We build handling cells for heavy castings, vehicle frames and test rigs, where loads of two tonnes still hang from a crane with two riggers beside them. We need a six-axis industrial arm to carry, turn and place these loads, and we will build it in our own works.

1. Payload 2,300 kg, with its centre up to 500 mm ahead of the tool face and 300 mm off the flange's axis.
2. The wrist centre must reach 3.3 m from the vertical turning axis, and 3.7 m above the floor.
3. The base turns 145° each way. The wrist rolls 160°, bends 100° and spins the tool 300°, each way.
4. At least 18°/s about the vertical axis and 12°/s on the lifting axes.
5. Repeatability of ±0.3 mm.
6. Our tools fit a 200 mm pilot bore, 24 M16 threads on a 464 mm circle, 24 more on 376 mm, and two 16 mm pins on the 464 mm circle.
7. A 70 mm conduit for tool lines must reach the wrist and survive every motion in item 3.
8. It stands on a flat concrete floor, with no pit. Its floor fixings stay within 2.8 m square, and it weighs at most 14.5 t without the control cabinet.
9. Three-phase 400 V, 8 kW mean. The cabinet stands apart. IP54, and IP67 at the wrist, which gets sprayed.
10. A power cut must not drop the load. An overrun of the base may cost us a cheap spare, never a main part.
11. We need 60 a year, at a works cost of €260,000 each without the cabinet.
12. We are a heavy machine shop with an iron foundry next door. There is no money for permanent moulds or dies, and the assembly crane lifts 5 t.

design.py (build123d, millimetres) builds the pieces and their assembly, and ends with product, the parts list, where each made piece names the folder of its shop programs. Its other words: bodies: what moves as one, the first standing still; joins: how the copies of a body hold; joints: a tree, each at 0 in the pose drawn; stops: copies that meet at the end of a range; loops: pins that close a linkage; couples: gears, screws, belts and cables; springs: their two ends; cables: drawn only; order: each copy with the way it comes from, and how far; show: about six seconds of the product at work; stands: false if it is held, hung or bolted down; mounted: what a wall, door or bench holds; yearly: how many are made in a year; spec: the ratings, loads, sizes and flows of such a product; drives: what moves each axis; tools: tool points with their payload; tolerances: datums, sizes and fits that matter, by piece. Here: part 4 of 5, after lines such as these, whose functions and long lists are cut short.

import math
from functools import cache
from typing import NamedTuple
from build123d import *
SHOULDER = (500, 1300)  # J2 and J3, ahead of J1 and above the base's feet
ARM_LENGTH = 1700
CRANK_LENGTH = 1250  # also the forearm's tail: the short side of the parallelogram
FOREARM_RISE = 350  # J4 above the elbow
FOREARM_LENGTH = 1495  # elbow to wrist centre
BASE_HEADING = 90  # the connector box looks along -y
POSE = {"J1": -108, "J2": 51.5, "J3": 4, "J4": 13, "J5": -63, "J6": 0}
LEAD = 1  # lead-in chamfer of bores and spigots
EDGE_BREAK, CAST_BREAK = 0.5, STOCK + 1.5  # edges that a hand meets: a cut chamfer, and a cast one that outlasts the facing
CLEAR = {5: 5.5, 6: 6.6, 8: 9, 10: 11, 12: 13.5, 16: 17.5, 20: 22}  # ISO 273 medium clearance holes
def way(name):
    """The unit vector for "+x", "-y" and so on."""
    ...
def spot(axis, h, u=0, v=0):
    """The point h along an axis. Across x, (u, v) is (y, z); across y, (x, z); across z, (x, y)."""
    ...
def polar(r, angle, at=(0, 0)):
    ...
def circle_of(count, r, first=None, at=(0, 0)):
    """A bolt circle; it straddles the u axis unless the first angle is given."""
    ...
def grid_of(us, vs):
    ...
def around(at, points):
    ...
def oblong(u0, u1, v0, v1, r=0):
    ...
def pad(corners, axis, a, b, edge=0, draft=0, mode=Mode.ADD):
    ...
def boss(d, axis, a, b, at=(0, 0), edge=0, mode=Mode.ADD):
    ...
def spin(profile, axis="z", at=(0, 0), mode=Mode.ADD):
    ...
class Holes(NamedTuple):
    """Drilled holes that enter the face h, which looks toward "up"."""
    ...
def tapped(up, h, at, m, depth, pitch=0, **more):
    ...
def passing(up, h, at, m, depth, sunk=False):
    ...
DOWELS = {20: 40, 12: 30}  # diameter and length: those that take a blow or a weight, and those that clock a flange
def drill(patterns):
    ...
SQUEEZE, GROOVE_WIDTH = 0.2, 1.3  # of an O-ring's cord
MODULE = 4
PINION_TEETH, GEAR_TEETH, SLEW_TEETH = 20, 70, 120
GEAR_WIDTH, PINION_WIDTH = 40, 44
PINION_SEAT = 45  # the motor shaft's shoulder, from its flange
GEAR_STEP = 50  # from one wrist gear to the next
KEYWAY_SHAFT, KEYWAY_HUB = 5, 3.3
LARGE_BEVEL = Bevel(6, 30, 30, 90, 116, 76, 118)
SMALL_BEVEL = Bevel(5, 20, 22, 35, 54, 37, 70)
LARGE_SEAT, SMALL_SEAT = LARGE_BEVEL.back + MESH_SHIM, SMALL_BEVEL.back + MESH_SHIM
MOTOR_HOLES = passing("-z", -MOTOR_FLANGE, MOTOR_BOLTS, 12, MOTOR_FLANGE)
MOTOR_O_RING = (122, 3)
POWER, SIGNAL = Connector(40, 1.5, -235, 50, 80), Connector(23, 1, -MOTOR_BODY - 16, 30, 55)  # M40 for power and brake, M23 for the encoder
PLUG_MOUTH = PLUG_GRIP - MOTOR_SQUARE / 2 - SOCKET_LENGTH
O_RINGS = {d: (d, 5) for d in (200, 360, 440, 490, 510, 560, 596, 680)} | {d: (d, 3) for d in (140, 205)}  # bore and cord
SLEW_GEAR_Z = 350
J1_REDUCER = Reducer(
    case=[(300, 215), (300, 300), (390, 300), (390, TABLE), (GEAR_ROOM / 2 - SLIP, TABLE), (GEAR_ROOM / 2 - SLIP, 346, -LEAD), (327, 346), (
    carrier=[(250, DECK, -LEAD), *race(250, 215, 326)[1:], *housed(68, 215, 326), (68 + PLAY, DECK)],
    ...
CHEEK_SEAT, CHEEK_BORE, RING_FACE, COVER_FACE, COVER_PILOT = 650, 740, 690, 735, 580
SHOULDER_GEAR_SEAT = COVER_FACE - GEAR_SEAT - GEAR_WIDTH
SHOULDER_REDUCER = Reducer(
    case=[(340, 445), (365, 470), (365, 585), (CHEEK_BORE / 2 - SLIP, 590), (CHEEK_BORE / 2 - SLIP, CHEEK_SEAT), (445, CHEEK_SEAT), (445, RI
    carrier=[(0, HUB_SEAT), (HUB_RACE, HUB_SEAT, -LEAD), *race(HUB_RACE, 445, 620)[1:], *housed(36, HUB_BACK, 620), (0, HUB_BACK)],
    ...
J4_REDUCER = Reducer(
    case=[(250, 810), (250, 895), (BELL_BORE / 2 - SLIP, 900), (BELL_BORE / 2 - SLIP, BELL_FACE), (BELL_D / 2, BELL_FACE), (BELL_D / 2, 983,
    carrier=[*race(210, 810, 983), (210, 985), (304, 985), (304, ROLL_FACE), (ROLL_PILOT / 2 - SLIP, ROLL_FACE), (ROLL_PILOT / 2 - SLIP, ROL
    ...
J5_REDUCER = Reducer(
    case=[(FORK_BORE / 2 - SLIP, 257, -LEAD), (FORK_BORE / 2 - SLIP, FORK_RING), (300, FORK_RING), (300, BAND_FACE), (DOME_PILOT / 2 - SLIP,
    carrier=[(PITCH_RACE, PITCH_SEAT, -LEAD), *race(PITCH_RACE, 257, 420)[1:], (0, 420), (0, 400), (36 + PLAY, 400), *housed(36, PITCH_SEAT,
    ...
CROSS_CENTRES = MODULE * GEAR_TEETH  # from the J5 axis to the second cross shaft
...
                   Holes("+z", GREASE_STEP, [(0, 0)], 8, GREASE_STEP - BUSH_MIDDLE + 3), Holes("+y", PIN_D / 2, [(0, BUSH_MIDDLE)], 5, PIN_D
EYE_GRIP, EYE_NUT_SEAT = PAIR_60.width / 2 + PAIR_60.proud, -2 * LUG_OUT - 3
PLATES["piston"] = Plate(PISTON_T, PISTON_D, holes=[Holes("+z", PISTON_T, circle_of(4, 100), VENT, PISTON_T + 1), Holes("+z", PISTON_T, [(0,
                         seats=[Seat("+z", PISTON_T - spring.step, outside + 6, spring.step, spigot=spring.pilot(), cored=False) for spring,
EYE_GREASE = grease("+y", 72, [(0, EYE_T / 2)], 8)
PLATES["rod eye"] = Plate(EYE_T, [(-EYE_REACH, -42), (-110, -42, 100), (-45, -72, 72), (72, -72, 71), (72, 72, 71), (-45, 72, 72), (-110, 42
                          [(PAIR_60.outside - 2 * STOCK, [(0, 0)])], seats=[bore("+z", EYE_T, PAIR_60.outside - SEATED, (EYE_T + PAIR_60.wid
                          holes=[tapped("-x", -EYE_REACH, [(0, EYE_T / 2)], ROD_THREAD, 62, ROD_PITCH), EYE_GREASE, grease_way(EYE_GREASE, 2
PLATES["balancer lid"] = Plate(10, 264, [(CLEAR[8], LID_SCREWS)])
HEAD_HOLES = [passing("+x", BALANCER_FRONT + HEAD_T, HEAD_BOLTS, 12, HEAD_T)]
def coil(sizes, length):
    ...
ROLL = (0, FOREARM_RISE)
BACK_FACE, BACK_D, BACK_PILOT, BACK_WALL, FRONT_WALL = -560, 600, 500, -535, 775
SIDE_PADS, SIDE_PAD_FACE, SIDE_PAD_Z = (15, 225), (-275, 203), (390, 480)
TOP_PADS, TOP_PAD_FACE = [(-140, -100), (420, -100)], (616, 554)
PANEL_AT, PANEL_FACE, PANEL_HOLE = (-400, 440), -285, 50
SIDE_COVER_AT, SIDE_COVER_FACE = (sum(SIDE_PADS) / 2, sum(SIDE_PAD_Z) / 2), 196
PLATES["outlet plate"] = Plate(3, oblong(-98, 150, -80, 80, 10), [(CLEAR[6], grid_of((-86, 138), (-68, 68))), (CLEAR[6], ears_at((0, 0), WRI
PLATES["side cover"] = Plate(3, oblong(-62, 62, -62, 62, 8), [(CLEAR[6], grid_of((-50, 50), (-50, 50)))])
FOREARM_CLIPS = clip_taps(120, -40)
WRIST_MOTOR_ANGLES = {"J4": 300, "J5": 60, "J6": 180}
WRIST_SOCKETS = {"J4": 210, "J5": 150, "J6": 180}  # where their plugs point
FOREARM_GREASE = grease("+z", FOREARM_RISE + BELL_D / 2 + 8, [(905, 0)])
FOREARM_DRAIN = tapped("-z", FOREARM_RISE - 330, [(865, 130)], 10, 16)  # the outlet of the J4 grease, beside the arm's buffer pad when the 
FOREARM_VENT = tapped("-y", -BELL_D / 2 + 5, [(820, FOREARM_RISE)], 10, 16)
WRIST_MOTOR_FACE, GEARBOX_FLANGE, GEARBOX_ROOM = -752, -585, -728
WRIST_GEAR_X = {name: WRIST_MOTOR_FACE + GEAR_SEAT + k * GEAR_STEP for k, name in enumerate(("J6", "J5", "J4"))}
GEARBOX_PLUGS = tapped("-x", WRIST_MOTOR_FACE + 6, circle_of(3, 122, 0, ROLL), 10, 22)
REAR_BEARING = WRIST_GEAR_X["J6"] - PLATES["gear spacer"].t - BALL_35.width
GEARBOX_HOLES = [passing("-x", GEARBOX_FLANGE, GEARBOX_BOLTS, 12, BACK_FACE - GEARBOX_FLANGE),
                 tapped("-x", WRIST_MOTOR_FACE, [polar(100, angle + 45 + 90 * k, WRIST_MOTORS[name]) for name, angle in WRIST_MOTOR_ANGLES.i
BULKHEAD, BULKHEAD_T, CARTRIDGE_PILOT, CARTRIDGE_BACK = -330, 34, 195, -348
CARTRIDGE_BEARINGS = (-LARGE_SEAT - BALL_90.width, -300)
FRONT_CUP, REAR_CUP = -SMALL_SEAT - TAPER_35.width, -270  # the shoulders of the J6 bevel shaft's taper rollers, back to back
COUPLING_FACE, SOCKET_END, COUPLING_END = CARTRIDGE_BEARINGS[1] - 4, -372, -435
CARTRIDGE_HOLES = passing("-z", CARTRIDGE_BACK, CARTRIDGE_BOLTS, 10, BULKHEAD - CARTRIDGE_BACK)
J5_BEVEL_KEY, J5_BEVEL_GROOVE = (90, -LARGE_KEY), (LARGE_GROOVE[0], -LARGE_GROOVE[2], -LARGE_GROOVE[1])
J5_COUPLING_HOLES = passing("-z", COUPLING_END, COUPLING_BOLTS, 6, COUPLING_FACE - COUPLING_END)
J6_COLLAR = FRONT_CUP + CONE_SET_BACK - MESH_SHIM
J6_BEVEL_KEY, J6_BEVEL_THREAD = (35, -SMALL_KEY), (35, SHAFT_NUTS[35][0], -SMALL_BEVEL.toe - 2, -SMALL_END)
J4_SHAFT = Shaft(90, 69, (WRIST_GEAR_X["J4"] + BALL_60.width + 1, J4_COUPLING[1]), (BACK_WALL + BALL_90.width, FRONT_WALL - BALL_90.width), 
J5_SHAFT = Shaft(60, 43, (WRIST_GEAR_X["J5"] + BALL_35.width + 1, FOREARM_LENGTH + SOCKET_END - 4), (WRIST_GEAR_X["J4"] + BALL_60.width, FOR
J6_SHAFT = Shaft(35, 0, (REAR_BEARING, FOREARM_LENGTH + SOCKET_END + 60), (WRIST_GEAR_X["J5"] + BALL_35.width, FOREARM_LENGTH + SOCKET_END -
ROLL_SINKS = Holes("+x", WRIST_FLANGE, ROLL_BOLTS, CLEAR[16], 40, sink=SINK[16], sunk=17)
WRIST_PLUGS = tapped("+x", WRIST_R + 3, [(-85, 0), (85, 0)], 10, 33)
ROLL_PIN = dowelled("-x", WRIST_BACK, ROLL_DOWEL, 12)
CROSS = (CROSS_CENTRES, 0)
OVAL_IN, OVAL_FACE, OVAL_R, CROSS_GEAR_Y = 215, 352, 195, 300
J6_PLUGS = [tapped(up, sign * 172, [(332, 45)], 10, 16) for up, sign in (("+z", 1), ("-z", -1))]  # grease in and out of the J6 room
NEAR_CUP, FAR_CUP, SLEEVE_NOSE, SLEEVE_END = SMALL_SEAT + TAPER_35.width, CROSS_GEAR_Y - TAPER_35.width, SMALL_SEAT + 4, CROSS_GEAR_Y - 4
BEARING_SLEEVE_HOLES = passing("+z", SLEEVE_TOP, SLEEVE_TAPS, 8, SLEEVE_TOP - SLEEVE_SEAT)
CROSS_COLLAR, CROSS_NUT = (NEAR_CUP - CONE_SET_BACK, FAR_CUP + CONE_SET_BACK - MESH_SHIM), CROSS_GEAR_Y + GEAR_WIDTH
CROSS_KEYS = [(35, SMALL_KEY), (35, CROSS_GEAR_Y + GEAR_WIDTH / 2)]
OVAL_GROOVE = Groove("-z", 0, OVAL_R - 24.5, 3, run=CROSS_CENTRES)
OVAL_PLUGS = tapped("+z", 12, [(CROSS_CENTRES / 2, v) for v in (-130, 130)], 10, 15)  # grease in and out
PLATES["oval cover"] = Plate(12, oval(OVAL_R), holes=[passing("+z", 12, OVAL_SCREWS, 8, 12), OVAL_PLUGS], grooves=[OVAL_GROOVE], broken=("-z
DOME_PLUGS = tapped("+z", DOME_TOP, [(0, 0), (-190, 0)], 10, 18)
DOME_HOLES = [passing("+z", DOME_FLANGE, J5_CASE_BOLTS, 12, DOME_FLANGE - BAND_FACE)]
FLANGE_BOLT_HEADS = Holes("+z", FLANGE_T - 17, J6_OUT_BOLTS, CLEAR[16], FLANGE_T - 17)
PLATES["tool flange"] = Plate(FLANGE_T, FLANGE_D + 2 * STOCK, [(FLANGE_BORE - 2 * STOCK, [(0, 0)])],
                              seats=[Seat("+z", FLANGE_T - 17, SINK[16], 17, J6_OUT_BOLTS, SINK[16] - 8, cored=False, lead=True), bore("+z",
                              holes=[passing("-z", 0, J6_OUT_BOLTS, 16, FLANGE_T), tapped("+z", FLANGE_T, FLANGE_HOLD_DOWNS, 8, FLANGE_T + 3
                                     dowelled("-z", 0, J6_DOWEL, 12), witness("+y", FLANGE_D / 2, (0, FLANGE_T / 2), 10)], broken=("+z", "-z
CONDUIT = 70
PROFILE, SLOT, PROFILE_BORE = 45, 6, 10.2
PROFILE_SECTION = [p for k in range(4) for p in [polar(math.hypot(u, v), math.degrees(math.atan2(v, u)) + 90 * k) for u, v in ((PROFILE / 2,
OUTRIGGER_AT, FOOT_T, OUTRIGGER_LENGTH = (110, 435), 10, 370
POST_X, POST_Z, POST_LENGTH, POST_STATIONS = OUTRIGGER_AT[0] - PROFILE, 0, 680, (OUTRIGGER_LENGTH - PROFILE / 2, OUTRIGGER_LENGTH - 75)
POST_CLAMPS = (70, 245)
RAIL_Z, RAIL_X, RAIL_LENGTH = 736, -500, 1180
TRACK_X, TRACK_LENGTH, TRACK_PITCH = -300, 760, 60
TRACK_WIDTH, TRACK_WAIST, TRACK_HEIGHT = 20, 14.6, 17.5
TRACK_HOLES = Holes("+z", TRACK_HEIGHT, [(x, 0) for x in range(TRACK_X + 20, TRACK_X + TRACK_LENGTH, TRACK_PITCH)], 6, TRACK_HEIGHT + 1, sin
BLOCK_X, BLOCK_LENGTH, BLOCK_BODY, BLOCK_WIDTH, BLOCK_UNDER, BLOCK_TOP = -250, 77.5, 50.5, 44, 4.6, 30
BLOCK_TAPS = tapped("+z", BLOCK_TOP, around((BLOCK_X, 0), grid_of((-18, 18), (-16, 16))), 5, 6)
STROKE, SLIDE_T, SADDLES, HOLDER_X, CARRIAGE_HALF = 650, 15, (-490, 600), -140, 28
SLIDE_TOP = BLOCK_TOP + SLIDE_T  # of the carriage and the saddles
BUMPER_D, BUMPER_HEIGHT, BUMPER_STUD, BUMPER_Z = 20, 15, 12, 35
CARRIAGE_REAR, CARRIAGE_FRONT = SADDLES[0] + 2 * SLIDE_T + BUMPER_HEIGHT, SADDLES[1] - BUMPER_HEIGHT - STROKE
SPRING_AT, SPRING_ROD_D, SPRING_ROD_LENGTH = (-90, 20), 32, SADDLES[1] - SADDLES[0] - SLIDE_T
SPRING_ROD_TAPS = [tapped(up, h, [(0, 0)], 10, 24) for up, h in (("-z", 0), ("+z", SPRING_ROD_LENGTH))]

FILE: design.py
RETURN_SPRING, RETURN_LENGTH = Coil(41.5, 3.2, 90, 1375), SADDLES[1] - CARRIAGE_REAR  # cold coiled
LUG_SCREWS = ears_at((0, BLOCK_TOP + SLIDE_T / 2), 18)
SADDLE_NOTCH, SADDLE_LEG = PROFILE / 2 + 0.2, -25  # a saddle straddles the rail
PLATES["carriage plate"] = Plate(SLIDE_T, oblong(CARRIAGE_REAR, CARRIAGE_FRONT, -CARRIAGE_HALF, CARRIAGE_HALF, 3),
                                 holes=[passing("+z", SLIDE_T, BLOCK_TAPS.at, 5, SLIDE_T), tapped("+z", SLIDE_T, ears_at((HOLDER_X, 0), CLAMP_SCREWS), 8, SLIDE_T + 3),
                                        tapped("-x", CARRIAGE_REAR, around((0, -BLOCK_TOP), LUG_SCREWS), 6, 18)], broken=("+z", "-z"))
PLATES["spring lug"] = Plate(SLIDE_T, [(CARRIAGE_HALF, 21, 4), (CARRIAGE_HALF, 50, 4), *around(SPRING_AT, [(-30, 30, 25), (-30, -30, 25), (25, -30, 25)]), (-CARRIAGE_HALF, 21, 15)], [(SPRING_ROD_D + 2, [SPRING_AT])],
                             holes=[passing("-z", 0, LUG_SCREWS, 6, SLIDE_T)])
PLATES["saddle"] = Plate(SLIDE_T, [(68, SLIDE_TOP, 3), (SPRING_AT[0] - 25, SLIDE_TOP, 20), (SPRING_AT[0] - 25, 0, 20), (-PROFILE, SADDLE_LEG, 10), (-SADDLE_NOTCH, SADDLE_LEG, 2), (-SADDLE_NOTCH, 0),
                                   (SADDLE_NOTCH, 0), (SADDLE_NOTCH, SADDLE_LEG, 2), (PROFILE, SADDLE_LEG, 10), (68, 15, 10)],
                         holes=[tapped("+z", SLIDE_T, [(0, BUMPER_Z)], 6, SLIDE_T + 3), passing("+z", SLIDE_T, [SPRING_AT], 10, SLIDE_T),
                                tapped("-y", 0, [(0, SLIDE_T / 2)], 8, 18), tapped("+y", SLIDE_TOP, ears_at((0, SLIDE_T / 2), CLAMP_SCREWS), 8, 18)])
STAND_HOLES = passing("+x", PROFILE / 2, [(0, x - RAIL_X) for x, _ in TOP_PADS], 8, PROFILE, sunk=True)
SADDLE_HOLES = passing("-x", -PROFILE / 2, [(0, x + SLIDE_T / 2 - RAIL_X) for x in SADDLES], 8, PROFILE)

PROFILES = {
    "outrigger": (OUTRIGGER_LENGTH, [tapped("-z", 0, [(0, 0)], 12, 28), tapped("-x", -PROFILE / 2, [(0, z) for z in POST_STATIONS], 8, 30)]),
    "post": (POST_LENGTH, [passing("-x", -PROFILE / 2, [(0, OUTRIGGER_AT[1] - POST_Z)], 8, PROFILE), tapped("-y", -PROFILE / 2, [p for z in POST_CLAMPS for p in ((0, z - CLAMP_SCREWS), (0, z + CLAMP_SCREWS))], 8, 26)]),
    "conduit rail": (RAIL_LENGTH, [STAND_HOLES, tapped("+x", PROFILE / 2, [(0, x - RAIL_X) for x, _ in TRACK_HOLES.at], 5, 20), SADDLE_HOLES]),
    "short stand": (RAIL_Z - TOP_PAD_FACE[0], []),
    "long stand": (RAIL_Z - TOP_PAD_FACE[1], [])}
PLATES["outrigger foot"] = Plate(FOOT_T, oblong(SIDE_PADS[0] - 25, SIDE_PADS[1] + 25, SIDE_PAD_Z[0] - 25, SIDE_PAD_Z[1] + 25, 10), [(CLEAR[12], grid_of(SIDE_PADS, SIDE_PAD_Z)), (CLEAR[12], [OUTRIGGER_AT])])
RING_T, RING_R, RING_ARM = 15, 278, 420
RING_ANGLE = 45  # of its arm: clamp and conduit pass beside the forearm's bell when the wrist folds up
# The ring stands on four tubes on the J6 case; the tool flange turns in front of it and leaves the conduit at rest
RING_GAP, RING_SPACER = 10, (22, 6)  # behind the flange; the tube and its wall
RING_BACK = TOOL_SEAT - RING_GAP - RING_T
RING_OUTLINE = [(RING_R, -RING_R, RING_R - 1), (RING_R, 190, 200), (22, 300, 30), (22, RING_ARM - 26, 8), (68, RING_ARM - 26, 4), (68, RING_ARM)]
PLATES["flange ring"] = Plate(RING_T, RING_OUTLINE + [(-u, *rest) for u, *rest in RING_OUTLINE[::-1]], [(420, [(0, 0)])],
                              holes=[passing("+z", RING_T, circle_of(4, RING_BOLT_R, RING_ANGLE + 45), 8, RING_T), tapped("+y", RING_ARM, ears_at((0, RING_T / 2), CLAMP_SCREWS), 8, 16)], broken=("+z", "-z"))
BRACKET_T, BRACKET_X, BRACKET_Y, BRACKET_Z = 6, 935, -830, (1450, 1590)
SHOULDER_CLAMP = (-790, 1520)


def profile(name):
    length, holes = PROFILES[name]
    with BuildPart() as bar:
        pad(PROFILE_SECTION, "z", 0, length)
        boss(PROFILE_BORE, "z", 0, length, mode=Mode.SUBTRACT)
        drill(holes)
    return bar.part


def make_outrigger():
    return profile("outrigger")


def make_post():
    return profile("post")


def make_conduit_rail():
    return profile("conduit rail")


def make_short_stand():
    return profile("short stand")


def make_long_stand():
    return profile("long stand")


def make_outrigger_foot():
    return cut_plate("outrigger foot")


def make_flange_ring():
    return cut_plate("flange ring")


def make_ring_spacer():
    d, wall = RING_SPACER
    with BuildPart() as spacer:
        spin(oblong(d / 2 - wall, d / 2, 0, RING_BACK - J6_SQUARE))
    return spacer.part


def track_section(play=0):
    wide, waist, top = TRACK_WIDTH / 2 + play, TRACK_WAIST / 2 + play, TRACK_HEIGHT + play
    side = [(wide, 0), (wide, 8), (waist, 10), (waist, 12), (wide, 14), (wide, top, -LEAD)]
    return side + [(-u, *rest) for u, *rest in side[::-1]]


def make_slide_rail():
    with BuildPart() as rail:
        pad(track_section(), "x", TRACK_X, TRACK_X + TRACK_LENGTH)
        drill([TRACK_HOLES])
    return rail.part


def make_slide_block():
    half = BLOCK_WIDTH / 2
    with BuildPart() as block:
        pad(oblong(-half, half, BLOCK_UNDER, BLOCK_TOP, -EDGE_BREAK), "x", BLOCK_X - BLOCK_BODY / 2, BLOCK_X + BLOCK_BODY / 2)
        pad(oblong(1 - half, half - 1, BLOCK_UNDER, BLOCK_TOP - 1), "x", BLOCK_X - BLOCK_LENGTH / 2, BLOCK_X + BLOCK_LENGTH / 2)  # its end caps
        pad(track_section(0.15), "x", BLOCK_X - BLOCK_LENGTH, BLOCK_X + BLOCK_LENGTH, mode=Mode.SUBTRACT)
        boss(BLOCK_TAPS.d, "z", BLOCK_TOP - BLOCK_TAPS.depth, BLOCK_TOP, BLOCK_TAPS.at, mode=Mode.SUBTRACT)
    return block.part


def make_carriage_plate():
    return cut_plate("carriage plate")


def make_spring_lug():
    return cut_plate("spring lug")


def make_saddle():
    return cut_plate("saddle")


def make_spring_rod():
    with BuildPart() as rod:
        boss(SPRING_ROD_D, "z", 0, SPRING_ROD_LENGTH)
        drill(SPRING_ROD_TAPS)
    return rod.part


def make_return_spring():
    return coil(RETURN_SPRING, RETURN_LENGTH)


def make_slide_buffer():
    with BuildPart() as buffer:
        spin([(0, -BUMPER_STUD), (3, -BUMPER_STUD, -0.6), (3, 0), (BUMPER_D / 2, 0), (BUMPER_D / 2, BUMPER_HEIGHT, 2), (0, BUMPER_HEIGHT)])
    return buffer.part


BRACKET_END, BRACKET_BEND = 1010, 9
BRACKET_HOLES = passing("-y", -CHEEK_OUT - BRACKET_T, RAIL_HOLES[:2], 10, BRACKET_T)
BRACKET_CLAMP_HOLES = passing("+x", BRACKET_X, [(SHOULDER_CLAMP[0], SHOULDER_CLAMP[1] + step) for step in (-CLAMP_SCREWS, CLAMP_SCREWS)], 8, BRACKET_T)


def make_shoulder_bracket():
    x, y, t = BRACKET_X, -CHEEK_OUT, BRACKET_T
    with BuildPart() as bracket:
        pad([(BRACKET_END, y), (x - t, y, BRACKET_BEND + t), (x - t, BRACKET_Y), (x, BRACKET_Y), (x, y - t, BRACKET_BEND), (BRACKET_END, y - t)], "z", *BRACKET_Z)
        drill([BRACKET_HOLES, BRACKET_CLAMP_HOLES])
    return bracket.part


CLAMP_PLATE = 10


def clamp_holes(across=False):
    return passing("-x", CLAMP_FOOT - CLAMP_PLATE, [(step, 0) if across else (0, step) for step in (-CLAMP_SCREWS, CLAMP_SCREWS)], 8, CLAMP_PLATE)


def make_conduit_clamp(across=False):
    """The conduit runs along z; the foot looks toward +x, and lies along the conduit or across it."""
    with BuildPart() as clamp:
        spin([(40, -16), (50, -16, 3), (50, 16, 3), (40, 16)])
        pad(oblong(45, CLAMP_FOOT - 1, -20, 20), "z", -14, 14)
        pad(oblong(-68, 68, -16, 16, 8) if across else oblong(-22, 22, -68, 68, 8), "x", CLAMP_FOOT - CLAMP_PLATE, CLAMP_FOOT)
        pad(oblong(-64, -45, -12, 12, 4), "z", -14, 14)  # its latch
        drill([clamp_holes(across)])
    return clamp.part


@cache
def make_conduit_sleeve():
    r = CONDUIT / 2 + 1
    with BuildPart() as sleeve:
        spin([(r, -42), (43, -42, 3), (46, -16), (40, -16), (40, 16), (46, 16), (43, 42, 3), (r, 42)])
    return sleeve.part


def make_guide_sleeve():
    """The trumpet: the conduit slides through it, and bends over its mouth."""
    r = CONDUIT / 2 + 2
    with BuildPart() as sleeve:
        spin([(r, -30, 20), (r + 4, -42), (46, -42, 2), (46, -16), (40, -16), (40, 16), (46, 16), (46, 40, 30), (68, 65), (63, 70), (r, 42, 60)])
    return sleeve.part


def facing(up, h, at=(0, 0), turn=0):
    """A place on the face h, with z along "up"; on an upright face y points upward."""
    across = way("+x") if up[1] == "z" else way("+z").cross(way(up))
    return Plane(spot(up, h, *at), x_dir=across, z_dir=way(up)).location * Rot(0, 0, turn)


def lift(z):
    return Pos(0, 0, z)


def point(frame, x=0, y=0, z=0):
    return [round(v, 4) for v in (frame * Pos(x, y, z)).position]


def heading(frame, along="+z"):
    along = way(along) if isinstance(along, str) else Vector(along).normalized()
    return [round(v, 7) for v in (frame * Pos(along)).position - frame.position]


FLIP = Rot(180, 0, 0)
WORLD = Location()
BASE = lift(FLOOR_T + SOLE_T) * Rot(0, 0, BASE_HEADING)
SOLE_PLATE = BASE * lift(-SOLE_T)
TURRET = BASE * Rot(0, 0, POSE["J1"])
ARM = TURRET * Pos(SHOULDER[0], 0, SHOULDER[1]) * Rot(0, POSE["J2"], 0)
CRANK = TURRET * Pos(SHOULDER[0], 0, SHOULDER[1]) * Rot(0, -POSE["J3"], 0)
LINK = CRANK * Pos(-CRANK_LENGTH, LINK_Y, 0) * Rot(0, POSE["J2"] + POSE["J3"], 0)
FOREARM = ARM * lift(ARM_LENGTH) * Rot(0, -POSE["J2"] - POSE["J3"], 0)
WRIST = FOREARM * Pos(FOREARM_LENGTH, 0, FOREARM_RISE) * Rot(POSE["J4"], 0, 0)
HAND = WRIST * Rot(0, -POSE["J5"], 0)
FLANGE = HAND * facing("+x", 0, turn=POSE["J6"])
RING = HAND * facing("+x", RING_BACK, turn=-RING_ANGLE)
SLIDE = FOREARM * Pos(0, TOP_PADS[0][1], RAIL_Z + PROFILE)
SHAFTS = FOREARM * facing("+x", 0, ROLL)
PIN_OFFSET = Vector(*polar(ROD_PIN[0], -POSE["J2"], SHOULDER)) - Vector(*TRUNNION)
BALANCER = TURRET * Pos(TRUNNION[0], BALANCER_Y, TRUNNION[1]) * Rot(0, -math.degrees(math.atan2(PIN_OFFSET.Y, PIN_OFFSET.X)), 0)
ROD_FRAME = BALANCER * facing("+x", PIN_OFFSET.length - EYE_REACH)
SPRING_LENGTHS = {name: SPRING_SEAT - (PIN_OFFSET.length - EYE_REACH - ROD_BODY - spring.step) for name, spring in SPRINGS.items()}

# Each gear behind the wrist's bevels is turned so that a tooth meets a gap
J5_INPUT = WRIST * Rot(0, POSE["J4"] + 180 / LARGE_BEVEL.teeth, 0) * facing("-y", 0)
FIRST_CROSS_TURN = POSE["J5"] - POSE["J4"] - 180 / SMALL_BEVEL.teeth
SECOND_CROSS_TURN = 180 / GEAR_TEETH - FIRST_CROSS_TURN
FIRST_CROSS = HAND * facing("+y", 0, turn=FIRST_CROSS_TURN)
SECOND_CROSS = HAND * facing("+y", 0, CROSS, SECOND_CROSS_TURN)
J6_INPUT = HAND * facing("+x", 0, turn=180 / SMALL_BEVEL.teeth - SECOND_CROSS_TURN)


# ---------------------------------------------------------------- where each copy goes, in the order of assembly
PLACES, BODIES, JOINS, SCREWS, MOTORS = {}, {"base": []}, [], {}, {}


def copies(name, body, *places):
    """Notes copies of a piece on a body, and gives their names."""
    known = PLACES.setdefault(name, [])
    names = [f"{name}-{len(known) + k + 1}" for k in range(len(places))]
    known += places
    BODIES.setdefault(body, []).extend(names)
    return names


def last(name):
    return f"{name}-{len(PLACES[name])}"


def put(names, frame=None, travel=0, up="+z"):
    return {"put": names, **({"from": heading(frame, up), "travel": travel} if travel else {})}


def fit(name, body, place, travel=0, up="+z", on=None, join="press"):
    """The step that brings a piece, or several, from the side "up" of its place."""
    places = place if isinstance(place, list) else [place]
    names = copies(name, body, *places)
    JOINS.extend([copy, last(on), join] for copy in names if on)
    return put(names, places[0], travel, up)


def bench(name, steps, frame, travel, up="+z"):
    """What is built aside and then brought in as one."""
    return [{"group": name, "steps": steps}, put(["@" + name], frame, travel, up)]


def screws(name, body, frame, holes, m, length, over=0):
    """Screws at a pattern of holes, their heads on the face or on a cover of thickness over. All are class 12.9, and go in with thread locker."""
    SCREWS[name] = (m, length)
    return fit(name, body, [frame * place for place in holes.places(over)], length + m)


def sideways(step, ways):
    """The screws of a step in groups, each of which reaches its holes from one side."""
    size, out = len(step["put"]) // len(ways), [(step["travel"] + 10) * v for v in step["from"]]
    return [{"put": step["put"][k * size:(k + 1) * size], "path": [out, [1000 * v for v in side]]} for k, side in enumerate(ways)]


def on_plate(name, k=0):
    """The holes that are cut in a plate, as a pattern."""
    d, centres = PLATES[name].rounds[k]
    return Holes("+z", PLATES[name].t, centres, d, PLATES[name].t)


def nipples(body, frame, inlets):
    return [fit("Grease nipple", body, frame * place, 20) for inlet in inlets for place in inlet.places()]


def buffers(body, frame, holes):
    return fit("Buffer", body, [frame * place for place in holes.places()], 40)


def bearing(name, place, outer, inner, travel=0, up="+z"):
    """Both rings of a bearing; outer and inner are (body, the piece that the ring is pressed on, or None)."""
    names = []
    for ring, (body, seat) in (("outer", outer), ("inner", inner)):
        names += fit(f"{name} {ring} ring", body, place, on=seat)["put"]
    return put(names, place, travel, up)


def reducer(name, case, carrier, shaft):
    """The three parts of a reducer, each as (body, place)."""
    return put([copies(f"{name} reducer {part}", *where)[0] for part, where in (("case", case), ("carrier", carrier), ("input", shaft))])


def port_plug(unit, body, place):
    return fit("Screw plug", body, place * unit.carrier_holes[-1].places()[0], 30)


def o_ring(name, body, face, cord):
    return fit(name, body, face * lift((SQUEEZE - 1) * cord / 2), 20)


def sized_ring(size, body, face):
    return o_ring(f"O-ring {size}", body, face, O_RINGS[size][1])


def reducer_rings(unit, case, carrier):
    """The O-rings in a reducer's faces; its case and its carrier are each (body, place)."""
    return [sized_ring(size, body, place * facing(up, h)) for rings, (body, place) in ((unit.case_rings, case), (unit.carrier_rings, carrier)) for size, up, h in rings]


def shim(size, body, place, travel=20, up="+z"):
    return fit(f"Shim {size}", body, place, travel, up)


def circlip(size, body, place, on, travel, up="+z"):
    return fit(f"Circlip {size}", body, place, travel, up, on, "snap")


def shaft_nut(size, body, place):
    return fit(f"Shaft nut {size}", body, place, 20)


def dowels(body, frame, holes, on, kind="Dowel"):
    """Dowels are pressed into these holes, and the mating piece slides over them."""
    return fit(f"{kind} {holes.d}", body, [frame * facing(holes.up, holes.h, at) for at in holes.at], DOWELS[holes.d], on=on)


def paired(name, pair, eye, outer, inner):
    """A pair of taper rollers between the shoulder and the circlip of an eye, whose middle is at eye."""
    return [bearing(name, eye * lift(-pair.width / 2), outer, (inner, None), 140), circlip(pair.outside, outer[0], eye * lift(pair.width / 2), outer[1], 40)]


def small_bevel(body, apex, shaft):
    """It stops on its shim, under a nut."""
    return [fit("Small bevel", body, apex, 60, "-z", shaft), shaft_nut(35, body, apex * lift(SMALL_BEVEL.toe) * FLIP)]


def large_bevel(body, apex, shaft):
    """It stops on its shim, behind a circlip."""
    return [fit("Large bevel", body, apex, 70, "-z", shaft), circlip(90, body, apex * lift(LARGE_BEVEL.toe) * FLIP, shaft, 20)]


def seal_bolts(body, frame, holes):
    return screws("Seal bolt", body, frame, holes, 10, 12)


def key(body, shaft, d, z, out=None, rise=15, name="Key"):
    step = fit(name, body, shaft * Pos(d / 2 - KEYWAY_SHAFT, 0, z), 20, "+x")
    return step if out is None else {"put": step["put"], "path": [[rise * v for v in step["from"]], *out]}


def motor(label, body, gear, angle, h, teeth=GEAR_TEETH, turn=0, pinion="Pinion", reach=0):
    """A motor beside a gear, whose frame has its z along the motor's shaft and a tooth on +x."""
    seat = gear * Pos(*polar(MODULE * (teeth + PINION_TEETH) / 2, angle), h)
    case, spins = seat * Rot(0, 0, turn), f"{label} rotor"
    rotor = seat * Rot(0, 0, angle + 180 + (180 + angle * teeth) / PINION_TEETH)
    end = rotor * lift(PINION_SEAT + PINION_WIDTH + reach)
    steps = [put([copies(name, *where)[0] for name, where in (("Motor stator", (body, case)), ("Motor rotor", (spins, rotor)), ("Motor brake", (body, case)), ("Encoder", (body, case)))]),
             o_ring("Motor O-ring", body, case, MOTOR_O_RING[1]), fit(pinion, spins, rotor * lift(PINION_SEAT), 60), fit("Pinion washer", spins, end, 20),
             screws(f"{pinion} screw", spins, end, on_plate("pinion washer"), 10, 30 + reach)]
    MOTORS[label] = {"body": body, "case": case, "stator": last("Motor stator"), "rotor": last("Motor rotor"), "pinion": last(pinion)}
    return [*bench(f"{label} motor", steps, case, 150 + reach, "-z"), screws("Motor screw", body, case, MOTOR_HOLES, 12, 35),
            *(fit(name, body, case * facing("-y", PLUG_MOUTH, (0, socket.z)), 25) for name, socket in (("Motor plug", POWER), ("Encoder plug", SIGNAL)))]


def eared(name, body, place, screw, length, ears=EARS):
    return [fit(name, body, place, 40), screws(screw, body, place, Holes("+z", EAR, ears_at((0, 0), ears), CLEAR[6], EAR), 6, length)]


def cover(name, plate, body, place, screw, m, length):
    return [fit(name, body, place, 60), screws(screw, body, place, on_plate(plate), m, length)]


def pivot_pin(body, place):
    return [fit("Pivot pin", body, place, 200), screws("Pivot pin screw", body, place, PIN_HEAD_HOLES, 8, 25), *nipples(body, place, PIVOT_PIN_HOLES[1:2])]


EYE_PIN_AT = ARM * facing("+y", BALANCER_Y + LUG_OUT, ROD_PIN)


def from_behind(step, along):
    """A piece of the eye's pin comes in from behind the arm, and then along the pin."""
    return {"put": step["put"], "path": [[along * v for v in heading(EYE_PIN_AT)], [200 * v for v in heading(ARM, "-x")]]}


def eye_pin():
    return [fit("Eye pin", "arm", EYE_PIN_AT, 200), screws("Pivot pin screw", "arm", EYE_PIN_AT, PIN_HEAD_HOLES, 8, 25), from_behind(shaft_nut(60, "arm", EYE_PIN_AT * lift(EYE_NUT_SEAT) * FLIP), -16)]


def link_pin(body, frame):
    pin = frame * facing("+y", LINK_Y, PIVOT)
    cap, washer = pin * lift(LINK_OUT), pin * lift(-LINK_SLEEVE_END) * FLIP
    return [fit("Link pin", body, pin, 240), fit("Link cap", body, cap, 20), screws("Link cap screw", body, cap, PLATES["link cap"].holes[0], 8, 25), screws("Link pin screw", body, cap, on_plate("link cap"), 16, 35),
            fit("Link sleeve", body, pin, 70, "-z"), fit("Link washer", body, washer, 20), screws("Link washer screw", body, washer, on_plate("link washer"), 20, 50)]


def holder(name, body, place):
    return put(copies(name, body, place) + copies(name + " sleeve", body, place), place, 60, "-x")


def clamp(body, place, across=False, nuts=False):
    steps = [holder("End clamp" if across else "Conduit clamp", body, place)]
    if nuts:
        return steps + [screws("Bracket clamp screw", body, place, clamp_holes(), 8, 25), fit("Lock nut", body, [TURRET * seat for seat in BRACKET_CLAMP_HOLES.places()], 20)]
    return steps + [screws("Clamp screw", body, place, clamp_holes(across), 8, 20)]


EARTH_LUG = BASE * facing(EARTH_TAP.up, EARTH_TAP.h, *EARTH_TAP.at, 180)
HATCHES = [BASE * facing(up, sign * HATCH_FACE) for up, sign in (("+y", 1), ("-y", -1))]
CLIPS = {name: (body, frame, holes) for name, body, frame, holes in (("post", "turret", TURRET, TURRET_CLIPS), ("foot", "arm", ARM, FOOT_CLIPS), ("crotch", "arm", ARM, CROTCH_CLIPS), ("belly", "forearm", FOREARM, FOREARM_CLIPS))}
OUTLET_PLATE = FOREARM * facing("-y", PANEL_FACE, PANEL_AT)
WRIST_BOX = OUTLET_PLATE * lift(PLATES["outlet plate"].t)
SHOULDER_BOXES = {axis: TURRET * facing(up, sign * CHEEK_OUT, JUNCTION_AT) for axis, up, sign in (("J2", "-y", -1), ("J3", "+y", 1))}


def clips(name):
    body, frame, holes = CLIPS[name]
    return [*(fit(f"Cable clip {d}", body, frame * facing(holes.up, holes.h, at), 30) for d, at in zip(TRUNKS, holes.at)), screws("Clip screw", body, frame, holes, 6, 12, CLIP_BAND)]


def base_steps():
    panel = BASE * facing("-x", BOX_FACE)
    board = panel * Pos(*BOARD_AT, PANEL_T - STANDOFF_LENGTH) * FLIP
    wired = [fit("Connector panel", "base", panel), fit("Standoff", "base", [panel * Pos(*at, PANEL_T) * FLIP for at in around(BOARD_AT, BOARD_SCREWS)], 30, "-z", "Connector panel"),
             fit("Battery board", "base", board, 20), screws("Board screw", "base", board, Holes("+z", BOARD_T, BOARD_SCREWS, BOARD_HOLE, BOARD_T), 3, 8),
             *(step for name, at in zip(("Cable inlet", "Encoder inlet"), INLETS) for step in eared(name, "base", panel * Pos(*at, PANEL_T), "Inlet screw", 12, INLET_EARS)),
             *eared("Battery case", "base", panel * Pos(*BATTERY_AT, PANEL_T), "Inlet screw", 12)]
    stop, drain = BASE * facing("+x", STOP_X - STOP_T / 2), HATCH_DRAIN.places()[0]
    return [fit("Base", "base", BASE), fit("Cable tube", "base", BASE, 340, "-z", "Base"), fit("Tube grommet", "base", BASE * facing("-z", TUBE_FOOT), 30, on="Cable tube"), fit("Hose union", "base", BASE * DECK_DRAIN.places()[0], 20),
            fit("Earth lug", "base", EARTH_LUG, 80), screws("Earth screw", "base", BASE, EARTH_TAP, 8, 12, LUG_PALM),
            dowels("base", BASE, STOP_PINS, "Base", "Locating pin"), fit("Stop block", "base", stop, 60, "+y"), screws("Stop block screw", "base", stop, PLATES["stop block"].holes[0], 20, 65),
            *bench("connector panel", wired, panel, 80), screws("Panel screw", "base", panel, on_plate("connector panel"), 8, 20),
            *(step for place in HATCHES for step in cover("Base hatch", "base hatch", "base", place, "Hatch screw", 8, 20)), fit("Drain union", "base", HATCHES[0] * drain, 40), seal_bolts("base", HATCHES[1], HATCH_DRAIN),
            *nipples("base", BASE, BASE_GREASE)]

def pedestal_steps():
    """J1 is built upright on the anchored plates, and every screw of it goes in from above."""
    halves, dog = (("turret", TURRET), ("base", BASE)), TURRET * facing("-z", SKIRT_UNDER)
    turret = [fit("Turret", "turret", TURRET), fit("Tube seal", "turret", TURRET * facing("-z", TUBE_SEAL_SEAT), 120, on="Turret"),
              fit("Dowel 20", "turret", [TURRET * Pos(*at, SKIRT_UNDER + DOWELS[20] / 2 - DOG_T) for at in DOG_DOWELS], 50, "-z", "Turret"), *cover("Stop dog", "stop dog", "turret", dog, "Stop dog screw", 16, 40)]
    for hook in (TURRET * facing("+x", HOOK_X, (HOOK_Y, SKIRT_UNDER)), TURRET * facing("-x", HOOK_X + HOOK_T, (-HOOK_Y, SKIRT_UNDER))):
        turret += [fit("Limit dog", "turret", hook, 40, "-y"), screws("Limit dog screw", "turret", hook, PLATES["limit dog"].holes[0], 6, 45)]
    return [dowels("base", SOLE_PLATE, PLATES["sole plate"].holes[1], "Sole plate"), *bench("base", base_steps(), BASE, 200),
            fit("Base washer", "base", [BASE * place for place in FOOT_HOLES.places()], 20), screws("Base screw", "base", BASE, FOOT_HOLES, 20, 90, WASHER.width),
            put(copies("Slewing outer ring", "base", BASE) + copies("Slewing inner ring", "turret", TURRET), TURRET, 260), screws("Slewing outer screw", "base", BASE, SLEW_OUTER_HOLES, 20, 100),
            *bench("J1 reducer", [reducer("J1", *halves, ("J1 input", TURRET)), *reducer_rings(J1_REDUCER, *halves)], TURRET, 300), screws("J1 carrier screw", "base", BASE, J1_REDUCER.carrier_holes[0], 20, 140),
            fit("Slew gear", "J1 input", TURRET * lift(SLEW_GEAR_Z), 130), screws("Slew gear screw", "J1 input", TURRET * lift(SLEW_GEAR_Z), SLEW_GEAR_HOLES[0], 8, 60),
            *bench("turret", turret, TURRET, 200), screws("Slewing inner screw", "turret", TURRET, TURRET_RING_HOLES, 20, 75), screws("J1 case screw", "turret", TURRET, TURRET_CASE_HOLES, 16, 100),
            fit("Tube grommet", "base", BASE * lift(TUBE_TOP), 30, on="Cable tube"), seal_bolts("turret", TURRET, TURRET_PLUGS)]


def balancer_steps():
    """A press closes the head against the springs, and a jack screw through the lid's opening holds the piston until the eye is pinned. Nut and eye go on with thread locker."""
    eye = BALANCER * facing("-y", EYE_T / 2, (PIN_OFFSET.length, 0))
    piston = ROD_FRAME * lift(-ROD_BODY - PISTON_T)
    rod = [fit("Balancer rod", "rod", ROD_FRAME), fit("Piston", "rod", piston, 100, "-z"), fit("Rod nut", "rod", piston * FLIP, 60)]
    head = [fit("Balancer head", "balancer", BALANCER), fit("Rod bush", "balancer", BALANCER * facing("+x", HEAD_HUB - WIPER.width - ROD_BUSH.width), 90, on="Balancer head"),
            fit("Rod wiper", "balancer", BALANCER * facing("+x", HEAD_HUB - WIPER.width), 20, on="Balancer head")]
    return [fit("Balancer case", "balancer", BALANCER), *(fit("Trunnion bush", "balancer", BALANCER * facing(up, sign * (BOSS_FACE - TRUNNION_BUSH.width)), 60, on="Balancer case") for up, sign in (("+y", 1), ("-y", -1))),
            *bench("piston", rod, ROD_FRAME, 800), *(fit(f"{name.title()} spring", "rod", ROD_FRAME * lift(-ROD_BODY - spring.step), 1000) for name, spring in SPRINGS.items()),
            *bench("balancer head", head, ROD_FRAME, 400), screws("Balancer screw", "balancer", BALANCER, HEAD_HOLES[0], 12, 60),
            *cover("Balancer lid", "balancer lid", "balancer", BALANCER * facing("-x", BALANCER_LID), "Lid screw", 8, 20),
            fit("Rod eye", "rod", eye, 80, "+x"), *paired("Eye bearing", PAIR_60, eye * lift(EYE_T / 2), ("rod", "Rod eye"), "arm"), *nipples("rod", eye, [EYE_GREASE])]


def link_steps():
    steps = [fit("Rear link", "link", LINK)]
    for at, body in zip(LINK_ENDS, ("crank", "forearm")):
        steps += paired("Link bearing", PAIR_90, LINK * facing("+y", 0, at), ("link", "Rear link"), body)
    return steps + nipples("link", LINK, LINK_GREASE)


def lower_arm_steps():
    """The arm and the crank run on one another, and go between the cheeks together."""
    seat = facing("+y", ARM_CUP_SEAT)
    crank = [fit("Crank", "crank", CRANK), shim(120, "crank", CRANK * seat * lift(TAPER_120.width), 60, "-z"), fit("Crank bearing cone", "crank", CRANK * seat, 60, "-z", "Crank"), *bench("rear link", link_steps(), CRANK, 600), *link_pin("crank", CRANK)]
    return [fit("Lower arm", "arm", ARM), fit("Crank bearing cup", "arm", ARM * seat, 60, on="Lower arm"), *(buffers("arm", ARM, holes) for holes in ARM_BUFFERS), *nipples("arm", ARM, ARM_GREASE),
            *clips("foot"), *clips("crotch"), *cover("Arm cover", "arm cover", "arm", ARM * facing("-x", ARM_BACK), "Cap screw", 6, 16), from_behind(fit("Eye sleeve", "arm", EYE_PIN_AT), 55),
            *bench("crank", crank, CRANK, 700, "+y")]


def shoulder_steps(axis, up, body, link):
    side, spins = TURRET * facing(up, 0, SHOULDER), f"{axis} input"
    hub, end = link * facing(up, 0), side * lift(SHOULDER_GEAR_SEAT + GEAR_WIDTH)
    drive = [reducer("Shoulder", ("turret", side), (body, hub), (spins, side)), *reducer_rings(SHOULDER_REDUCER, ("turret", side), (body, hub)), dowels(body, hub, SHOULDER_REDUCER.carrier_holes[1], "Shoulder reducer carrier"),
             fit("Gear 60", spins, side * lift(SHOULDER_GEAR_SEAT), 60, on="Shoulder reducer input"), fit("Gear washer", spins, end, 20),
             screws("Gear screw", spins, end, on_plate("gear washer"), 12, 30), port_plug(SHOULDER_REDUCER, body, hub)]
    return [*bench(f"{axis} reducer", drive, side, 300), screws("Shoulder case screw", "turret", side, SHOULDER_REDUCER.case_holes[0], 20, 50), screws("Shoulder hub screw", body, hub, SHOULDER_REDUCER.carrier_holes[0], 20, 200),
            fit("Shoulder cover", "turret", side, 80), screws("Shoulder cover screw", "turret", side, COVER_HOLES[0], 12, 60),
            seal_bolts("turret", side, COVER_PLUGS), seal_bolts("turret", side, COVER_DRAIN), fit("Screw plug", "turret", side * COVER_WINDOW.places()[0], 30),
            *(step for letter, angle in zip("AB", SHOULDER_MOTOR_ANGLES) for step in motor(axis + letter, "turret", side * Rot(0, 180, 0), angle, -COVER_FACE)),
            *eared("Junction box", "turret", SHOULDER_BOXES[axis], "Cap screw", 16)]


def elbow_steps():
    right, ring = FOREARM * facing("-y", SLEEVE_SEAT + STUB_SEAT), facing("+y", ELBOW_RING_SEAT)
    stub = [fit("Elbow stub", "forearm", right), shim(150, "forearm", right * lift(CONE_SEAT + TAPER_150.width), 100, "-z"), fit("Taper bearing cone", "forearm", right * lift(CONE_SEAT), 100, "-z", "Elbow stub")]
    return [fit("Pivot seal", "arm", ARM * facing("-y", ELBOW_CUP_SEAT + SEAL_150.width, ELBOW), 250, on="Lower arm"),
            fit("Taper bearing cup", "arm", ARM * facing("-y", ELBOW_CUP_SEAT, ELBOW), 250, on="Lower arm"), *bench("elbow stub", stub, right, 250), screws("Sleeve screw", "forearm", right, SLEEVE_HOLES, 10, 110),
            fit("Elbow hub", "forearm", FOREARM * facing("+y", 0), 250),
            put(copies("Elbow outer ring", "arm", ARM * lift(ARM_LENGTH) * ring) + copies("Elbow inner ring", "forearm", FOREARM * ring), FOREARM, 120, "+y"),
            screws("Elbow ring screw", "arm", ARM * lift(ARM_LENGTH) * ring, ELBOW_OUTER_HOLES, 16, 70), screws("Elbow hub screw", "forearm", FOREARM * ring, ELBOW_INNER_HOLES, 16, 180),
            *cover("Large elbow cap", "large elbow cap", "arm", ARM * facing("+y", BIG_EAR_FACE, ELBOW), "Cap screw", 6, 16),
            *cover("Small elbow cap", "small elbow cap", "arm", ARM * facing("-y", SMALL_CAP_SEAT, ELBOW), "Cap screw", 6, 16), *link_pin("forearm", FOREARM)]


def cartridge_steps():
    """The J6 bevel shaft runs inside the J5 bevel shaft, and that in the cartridge; lip seal and sealed bearings keep the grease in front."""
    centre = SHAFTS * lift(FOREARM_LENGTH)
    apex, cartridge, rings = centre * FLIP, WRIST * facing("+x", 0), (("wrist", "Bevel cartridge"), ("J5 shaft", "J5 bevel shaft"))
    j6 = [fit("J6 bevel shaft", "J6 shaft", centre), fit("Socket bearing cone", "J6 shaft", centre * lift(REAR_CUP) * FLIP, 280, "-z", "J6 bevel shaft")]
    return [fit("Bevel cartridge", "wrist", cartridge), fit("J5 bevel shaft", "J5 shaft", centre, 300), bearing("Bearing 90", centre * lift(CARTRIDGE_BEARINGS[1]), *rings, 90, "-z"), bearing("Bearing 90", centre * lift(CARTRIDGE_BEARINGS[0]), *rings, 90),
            shim(90, "J5 shaft", apex * lift(LARGE_BEVEL.back), 60, "-z"), key("J5 shaft", centre, *J5_BEVEL_KEY), *large_bevel("J5 shaft", apex, "J5 bevel shaft"),
            fit("Socket bearing cup", "J5 shaft", centre * lift(REAR_CUP) * FLIP, 90, on="J5 bevel shaft"), fit("Bevel bearing cup", "J5 shaft", centre * lift(FRONT_CUP), 40, on="J5 bevel shaft"),
            *bench("J6 bevel shaft", j6, centre, 340, "-z"), shim(35, "J6 shaft", centre * lift(J6_COLLAR), 80), fit("Bevel bearing cone", "J6 shaft", centre * lift(FRONT_CUP), 80, on="J6 bevel shaft"),
            shim(35, "J6 shaft", centre * lift(-SMALL_SEAT), 60), key("J6 shaft", centre, *J6_BEVEL_KEY, [[60 * v for v in heading(centre)]], 6), *small_bevel("J6 shaft", apex, "J6 bevel shaft"),
            fit("Socket seal", "J5 shaft", centre * lift(COUPLING_FACE + 2), 95, "-z", "J5 bevel shaft"), fit("J5 coupling", "J5 shaft", centre, 100, "-z"), screws("Coupling screw", "J5 shaft", centre, J5_COUPLING_HOLES, 6, 150)]


def wrist_housing_steps():
    return [fit("Wrist housing", "wrist", WRIST), dowels("wrist", WRIST, ROLL_PIN, "Wrist housing"), seal_bolts("wrist", WRIST, WRIST_PLUGS),
            sized_ring(140, "wrist", WRIST * facing("+y", SLEEVE_SEAT)), sized_ring(205, "wrist", WRIST * facing("-x", BULKHEAD)),
            *bench("bevel cartridge", cartridge_steps(), WRIST, 480, "-x"), screws("Cartridge screw", "wrist", WRIST * facing("+x", 0), CARTRIDGE_HOLES, 10, 35)]


def inner_shaft_steps():
    """The shafts of J5 and J6 get their bearings and gears on the bench, and slide in from behind."""
    def keys(body, shaft):
        return [key(body, SHAFTS, shaft.d, z, name=name) for z, name in zip(shaft.keys, ("Key", "Socket key"))]

    def behind(name, body, z, on=None):
        return fit(name, body, SHAFTS * lift(z), 120, "-z", on)

    j5, j6, spacer = ("J5 shaft", "J5 shaft"), ("J6 shaft", "J6 shaft"), PLATES["gear spacer"].t
    tube = [fit(*j5, SHAFTS), bearing("Bearing 60", SHAFTS * lift(WRIST_GEAR_X["J4"]), ("J4 shaft", None), j5, 120, "-z"), *keys("J5 shaft", J5_SHAFT), behind("J5 gear", "J5 shaft", WRIST_GEAR_X["J5"], "J5 shaft")]
    bar = [fit(*j6, SHAFTS), bearing("Bearing 35", SHAFTS * lift(WRIST_GEAR_X["J5"]), ("J5 shaft", None), j6, 120, "-z"), behind("Gear spacer", "J6 shaft", WRIST_GEAR_X["J5"] - spacer), *keys("J6 shaft", J6_SHAFT),
           behind("Gear 35", "J6 shaft", WRIST_GEAR_X["J6"], "J6 shaft"), behind("Gear spacer", "J6 shaft", WRIST_GEAR_X["J6"] - spacer), bearing("Bearing 35", SHAFTS * lift(REAR_BEARING), ("forearm", None), j6, 40, "-z")]
    return [*bench("J5 shaft", tube, SHAFTS, 1850, "-z"), *bench("J6 shaft", bar, SHAFTS, 1950, "-z")]


def forearm_steps():
    rings = ("forearm", "Forearm"), ("J4 shaft", "J4 shaft")
    halves = ("forearm", SHAFTS), ("wrist", WRIST * facing("+x", -FOREARM_LENGTH))
    j4 = [reducer("J4", *halves, ("J4 shaft", SHAFTS)), *reducer_rings(J4_REDUCER, *halves)]
    gearbox = [fit("Wrist gearbox", "forearm", FOREARM), sized_ring(510, "forearm", SHAFTS * lift(BACK_FACE))]
    steps = [fit("Forearm", "forearm", FOREARM), fit("J4 shaft", "J4 shaft", SHAFTS, 1600), bearing("Bearing 90", SHAFTS * lift(BACK_WALL), *rings, 120, "-z"), bearing("Bearing 90", SHAFTS * lift(FRONT_WALL - BALL_90.width), *rings, 220),
             key("J4 shaft", SHAFTS, J4_SHAFT.d, J4_SHAFT.keys[0], [[-100 * v for v in heading(SHAFTS)]]), fit("Gear 90", "J4 shaft", SHAFTS * lift(WRIST_GEAR_X["J4"]), 200, "-z", "J4 shaft"),
             key("J4 shaft", SHAFTS, J4_SHAFT.d, J4_SHAFT.keys[1], [[150 * v for v in heading(SHAFTS)]], name="Socket key"), *bench("J4 reducer", j4, SHAFTS, 160), screws("J4 case screw", "forearm", SHAFTS, J4_REDUCER.case_holes[0], 16, 55),
             *bench("wrist housing", wrist_housing_steps(), SHAFTS, 200), *sideways(screws("Roll screw", "wrist", WRIST, ROLL_SINKS, 16, 50), [heading(WRIST, side) for side in ("+z", "-z")]), *inner_shaft_steps(),
             *bench("wrist gearbox", gearbox, FOREARM, 250, "-x"), screws("Gearbox screw", "forearm", FOREARM, GEARBOX_HOLES[0], 12, 45), seal_bolts("forearm", FOREARM, GEARBOX_PLUGS)]
    for k, (axis, pinion) in enumerate((("J6", "Pinion"), ("J5", "Middle pinion"), ("J4", "Long pinion"))):
        steps += motor(axis, "forearm", SHAFTS, WRIST_MOTOR_ANGLES[axis], WRIST_MOTOR_FACE, turn=WRIST_SOCKETS[axis] + 90, pinion=pinion, reach=k * GEAR_STEP)
    return [*steps, *clips("belly"), *cover("Outlet plate", "outlet plate", "forearm", OUTLET_PLATE, "Cap screw", 6, 16), *eared("Wrist outlet box", "forearm", WRIST_BOX, "Outlet screw", 20, WRIST_OUTLET.ears),
            *cover("Side cover", "side cover", "forearm", FOREARM * facing("+y", SIDE_COVER_FACE, SIDE_COVER_AT), "Cap screw", 6, 16),
            *nipples("forearm", FOREARM, [FOREARM_GREASE]), *(seal_bolts("forearm", FOREARM, plug) for plug in (FOREARM_DRAIN, FOREARM_VENT))]


def cross_steps(name, body, sleeve, shaft, cone=False):
    """A cross shaft in its sleeve, with its bevel and its gear."""
    steps, near, far = [fit("Bearing sleeve", body, sleeve)], shaft * lift(NEAR_CUP) * FLIP, shaft * lift(FAR_CUP)
    if cone:
        steps += [shim(150, body, sleeve * lift(CONE_SEAT + TAPER_150.width), 250, "-z"), fit("Taper bearing cone", body, sleeve * lift(CONE_SEAT), 250, "-z", "Bearing sleeve")]
    steps += [*(fit("Bevel bearing cup", body, place, 30, on="Bearing sleeve") for place in (near, far)), fit("Cross shaft", name, shaft, 340), shim(35, name, shaft * lift(CROSS_COLLAR[1]), 90),
              *(fit("Bevel bearing cone", name, place, 90, on="Cross shaft") for place in (near, far)), shim(35, name, shaft * lift(SMALL_BEVEL.back), 60, "-z"), key(name, shaft, *CROSS_KEYS[0]), *small_bevel(name, shaft, "Cross shaft")]
    return [*bench(name, steps, sleeve, 380), screws("Cross sleeve screw", body, sleeve, BEARING_SLEEVE_HOLES, 8, 110),
            key(name, shaft, *CROSS_KEYS[1]), fit("Gear 35", name, shaft * lift(CROSS_GEAR_Y), 60, on="Cross shaft"), shaft_nut(35, name, shaft * lift(CROSS_NUT))]

def hand_steps():
    pitch, hub, nose, oval_face = HAND * facing("-y", 0), WRIST * facing("-y", 0), HAND * facing("+x", 0), HAND * facing("+y", OVAL_FACE, CROSS)
    tool = FLANGE * lift(TOOL_SEAT)
    j5 = [reducer("J5", ("hand", pitch), ("wrist", hub), ("J5 input", J5_INPUT)), *reducer_rings(J5_REDUCER, ("hand", pitch), ("wrist", hub)), dowels("wrist", hub, J5_REDUCER.carrier_holes[1], "J5 reducer carrier"),
          shim(90, "J5 input", J5_INPUT * lift(LARGE_BEVEL.back), 60, "-z"), key("J5 input", J5_INPUT, *J5_REDUCER.keyway), *large_bevel("J5 input", J5_INPUT, "J5 reducer input"), port_plug(J5_REDUCER, "wrist", hub)]
    j6 = [reducer("J6", ("hand", nose), ("flange", FLANGE), ("J6 input", J6_INPUT)), *reducer_rings(J6_REDUCER, ("hand", nose), ("flange", FLANGE)), dowels("flange", FLANGE, J6_REDUCER.carrier_holes[1], "J6 reducer carrier"),
          shim(35, "J6 input", J6_INPUT * lift(CROSS_CENTRES + SMALL_BEVEL.back), 60, "-z"), key("J6 input", J6_INPUT, *J6_REDUCER.keyway), *small_bevel("J6 input", J6_INPUT * lift(CROSS_CENTRES), "J6 reducer input"),
          port_plug(J6_REDUCER, "flange", FLANGE)]
    lid = [fit("Oval cover", "hand", oval_face), o_ring("Oval O-ring", "hand", oval_face * FLIP, OVAL_GROOVE.cord), seal_bolts("hand", oval_face, OVAL_PLUGS)]
    ring = [fit("Ring spacer", "hand", [nose * place for place in J6_REDUCER.case_holes[1].places()], 30), fit("Flange ring", "hand", RING, 60), screws("Ring screw", "hand", RING, PLATES["flange ring"].holes[0], 8, 90)]
    return [fit("Wrist fork", "hand", HAND, 700, "+x"), *bench("J5 reducer", j5, pitch, 300), screws("J5 hub screw", "wrist", hub, J5_REDUCER.carrier_holes[0], 20, 180),
            fit("Wrist cover", "hand", pitch, 80), screws("Wrist cover screw", "hand", pitch, DOME_HOLES[0], 12, 120), seal_bolts("hand", pitch, DOME_PLUGS), *(seal_bolts("hand", HAND, plug) for plug in J6_PLUGS),
            fit("Pivot seal", "hand", HAND * facing("+y", CONE_SEAT - SEAL_150.width), 160, on="Wrist fork"), fit("Taper bearing cup", "hand", HAND * facing("+y", CONE_SEAT), 150, on="Wrist fork"),
            *cross_steps("first cross shaft", "wrist", WRIST * facing("+y", 0), FIRST_CROSS, cone=True), *cross_steps("second cross shaft", "hand", HAND * facing("+y", 0, CROSS), SECOND_CROSS),
            *bench("oval cover", lid, oval_face, 30), screws("Oval cover screw", "hand", oval_face, PLATES["oval cover"].holes[0], 8, 25),
            *bench("J6 reducer", j6, nose, 160), screws("J6 case screw", "hand", nose, J6_REDUCER.case_holes[0], 12, 100),
            *ring, fit("Tool flange", "flange", tool, 60), screws("Flange screw", "flange", tool, FLANGE_BOLT_HEADS, 16, 60)]


def conduit_frame(frame, at, foot, along):
    return frame * Plane(at, x_dir=way(foot), z_dir=way(along)).location


POST_Y = [SIDE_PAD_FACE[0] - FOOT_T - station for station in POST_STATIONS]
CLAMPS = [("turret", conduit_frame(TURRET, spot("y", -CHEEK_OUT - PAD_RISE - CLAMP_FOOT, *CHEEK_PADS[1]), "+y", "+x")),
          ("turret", conduit_frame(TURRET, spot("x", BRACKET_X - BRACKET_T - CLAMP_FOOT, *SHOULDER_CLAMP), "+x", "+z")),
          *(("forearm", conduit_frame(FOREARM, (POST_X, POST_Y[0] - PROFILE / 2 - CLAMP_FOOT, POST_Z + z), "+y", "+z")) for z in POST_CLAMPS)]
CARRIAGE_CLAMP, GUIDE = (conduit_frame(SLIDE, (x, 0, SLIDE_TOP + CLAMP_FOOT), "-z", "+x") for x in (HOLDER_X, SADDLES[1] + SLIDE_T / 2))
SPRING_ENDS = [SLIDE * facing("+x", x, SPRING_AT) for x in (CARRIAGE_REAR, SADDLES[1])]
END_CLAMP = conduit_frame(RING, (0, RING_ARM + CLAMP_FOOT, RING_T / 2), "-y", "+z")


def slide_steps():
    """The spring is tied down to its fitted length on the rod, and let go once the rod is screwed between the saddles."""
    rail = conduit_frame(SLIDE, (RAIL_X, 0, -PROFILE / 2), "+z", "+x")
    plate, lug, rod = SLIDE * lift(BLOCK_TOP), SLIDE * facing("+x", CARRIAGE_REAR - SLIDE_T), SLIDE * facing("+x", SADDLES[0] + SLIDE_T, SPRING_AT)
    bed = [fit("Conduit rail", "forearm", rail), fit("Saddle", "forearm", [SLIDE * facing("+x", x) for x in SADDLES], 40, "+y"), screws("Saddle screw", "forearm", rail, SADDLE_HOLES, 8, 60),
           *(fit("Slide buffer", "forearm", SLIDE * facing(up, x, (0, BUMPER_Z)), 20) for up, x in (("+x", SADDLES[0] + SLIDE_T), ("-x", SADDLES[1])))]
    carriage = [fit("Carriage plate", "carriage", plate), fit("Spring lug", "carriage", lug, 20, "-z"), screws("Lug screw", "carriage", lug, PLATES["spring lug"].holes[0], 6, 30),
                fit("Spring rod", "forearm", rod, 60), fit("Return spring", "carriage", SPRING_ENDS[0], SPRING_ROD_LENGTH)]
    steps = bench("conduit rail", bed, SLIDE, 30)
    for name, at, length in zip(("Short rail screw", "Long rail screw"), STAND_HOLES.at, (170, 230)):
        steps.append(screws(name, "forearm", rail, STAND_HOLES._replace(at=[at]), 8, length))
    return [*steps, fit("Slide rail", "forearm", SLIDE, 60), screws("Slide rail screw", "forearm", SLIDE, TRACK_HOLES, 5, 25),
            {"put": copies("Slide block", "carriage", SLIDE), "path": [[100 * v for v in heading(SLIDE, up)] for up in ("-x", "+z")]},
            *bench("carriage", carriage, SLIDE, 100), screws("Block screw", "carriage", plate, PLATES["carriage plate"].holes[0], 5, 20),
            *(screws("Spring rod screw", "forearm", rod, holes, 10, 35, SLIDE_T) for holes in SPRING_ROD_TAPS),
            holder("Conduit clamp", "carriage", CARRIAGE_CLAMP), screws("Slide clamp screw", "carriage", CARRIAGE_CLAMP, clamp_holes(), 8, 25),
            holder("Conduit guide", "forearm", GUIDE), *sideways(screws("Slide clamp screw", "forearm", GUIDE, clamp_holes(across=True), 8, 25) | {"travel": 20}, [heading(GUIDE, side) for side in ("-y", "+y")])]


def dress_pack_steps():
    foot = FOREARM * facing("-y", SIDE_PAD_FACE[0])
    outrigger = foot * Pos(*OUTRIGGER_AT, FOOT_T)
    posts = [FOREARM * Pos(POST_X, y, POST_Z) for y in POST_Y]
    frame = [fit("Outrigger foot", "forearm", foot), fit("Outrigger", "forearm", outrigger, 30), screws("Outrigger screw", "forearm", outrigger, PROFILES["outrigger"][1][0], 12, 35, FOOT_T),
             fit("Post", "forearm", posts, 30, "-x"), *(screws("Post screw", "forearm", post, PROFILES["post"][1][0], 8, 70) for post in posts)]
    steps = [fit("Shoulder bracket", "turret", TURRET, 60, "+x"), screws("Bracket screw", "turret", TURRET, BRACKET_HOLES, 10, 30),
             *bench("outrigger", frame, foot, 60), screws("Foot screw", "forearm", foot, on_plate("outrigger foot"), 12, 25),
             *(fit(name, "forearm", FOREARM * Pos(*at, h), 30) for name, at, h in zip(("Short stand", "Long stand"), TOP_PADS, TOP_PAD_FACE))]
    return steps + [step for k, (body, place) in enumerate(CLAMPS) for step in clamp(body, place, nuts=k == 1)] + slide_steps() + clamp("hand", END_CLAMP, across=True)
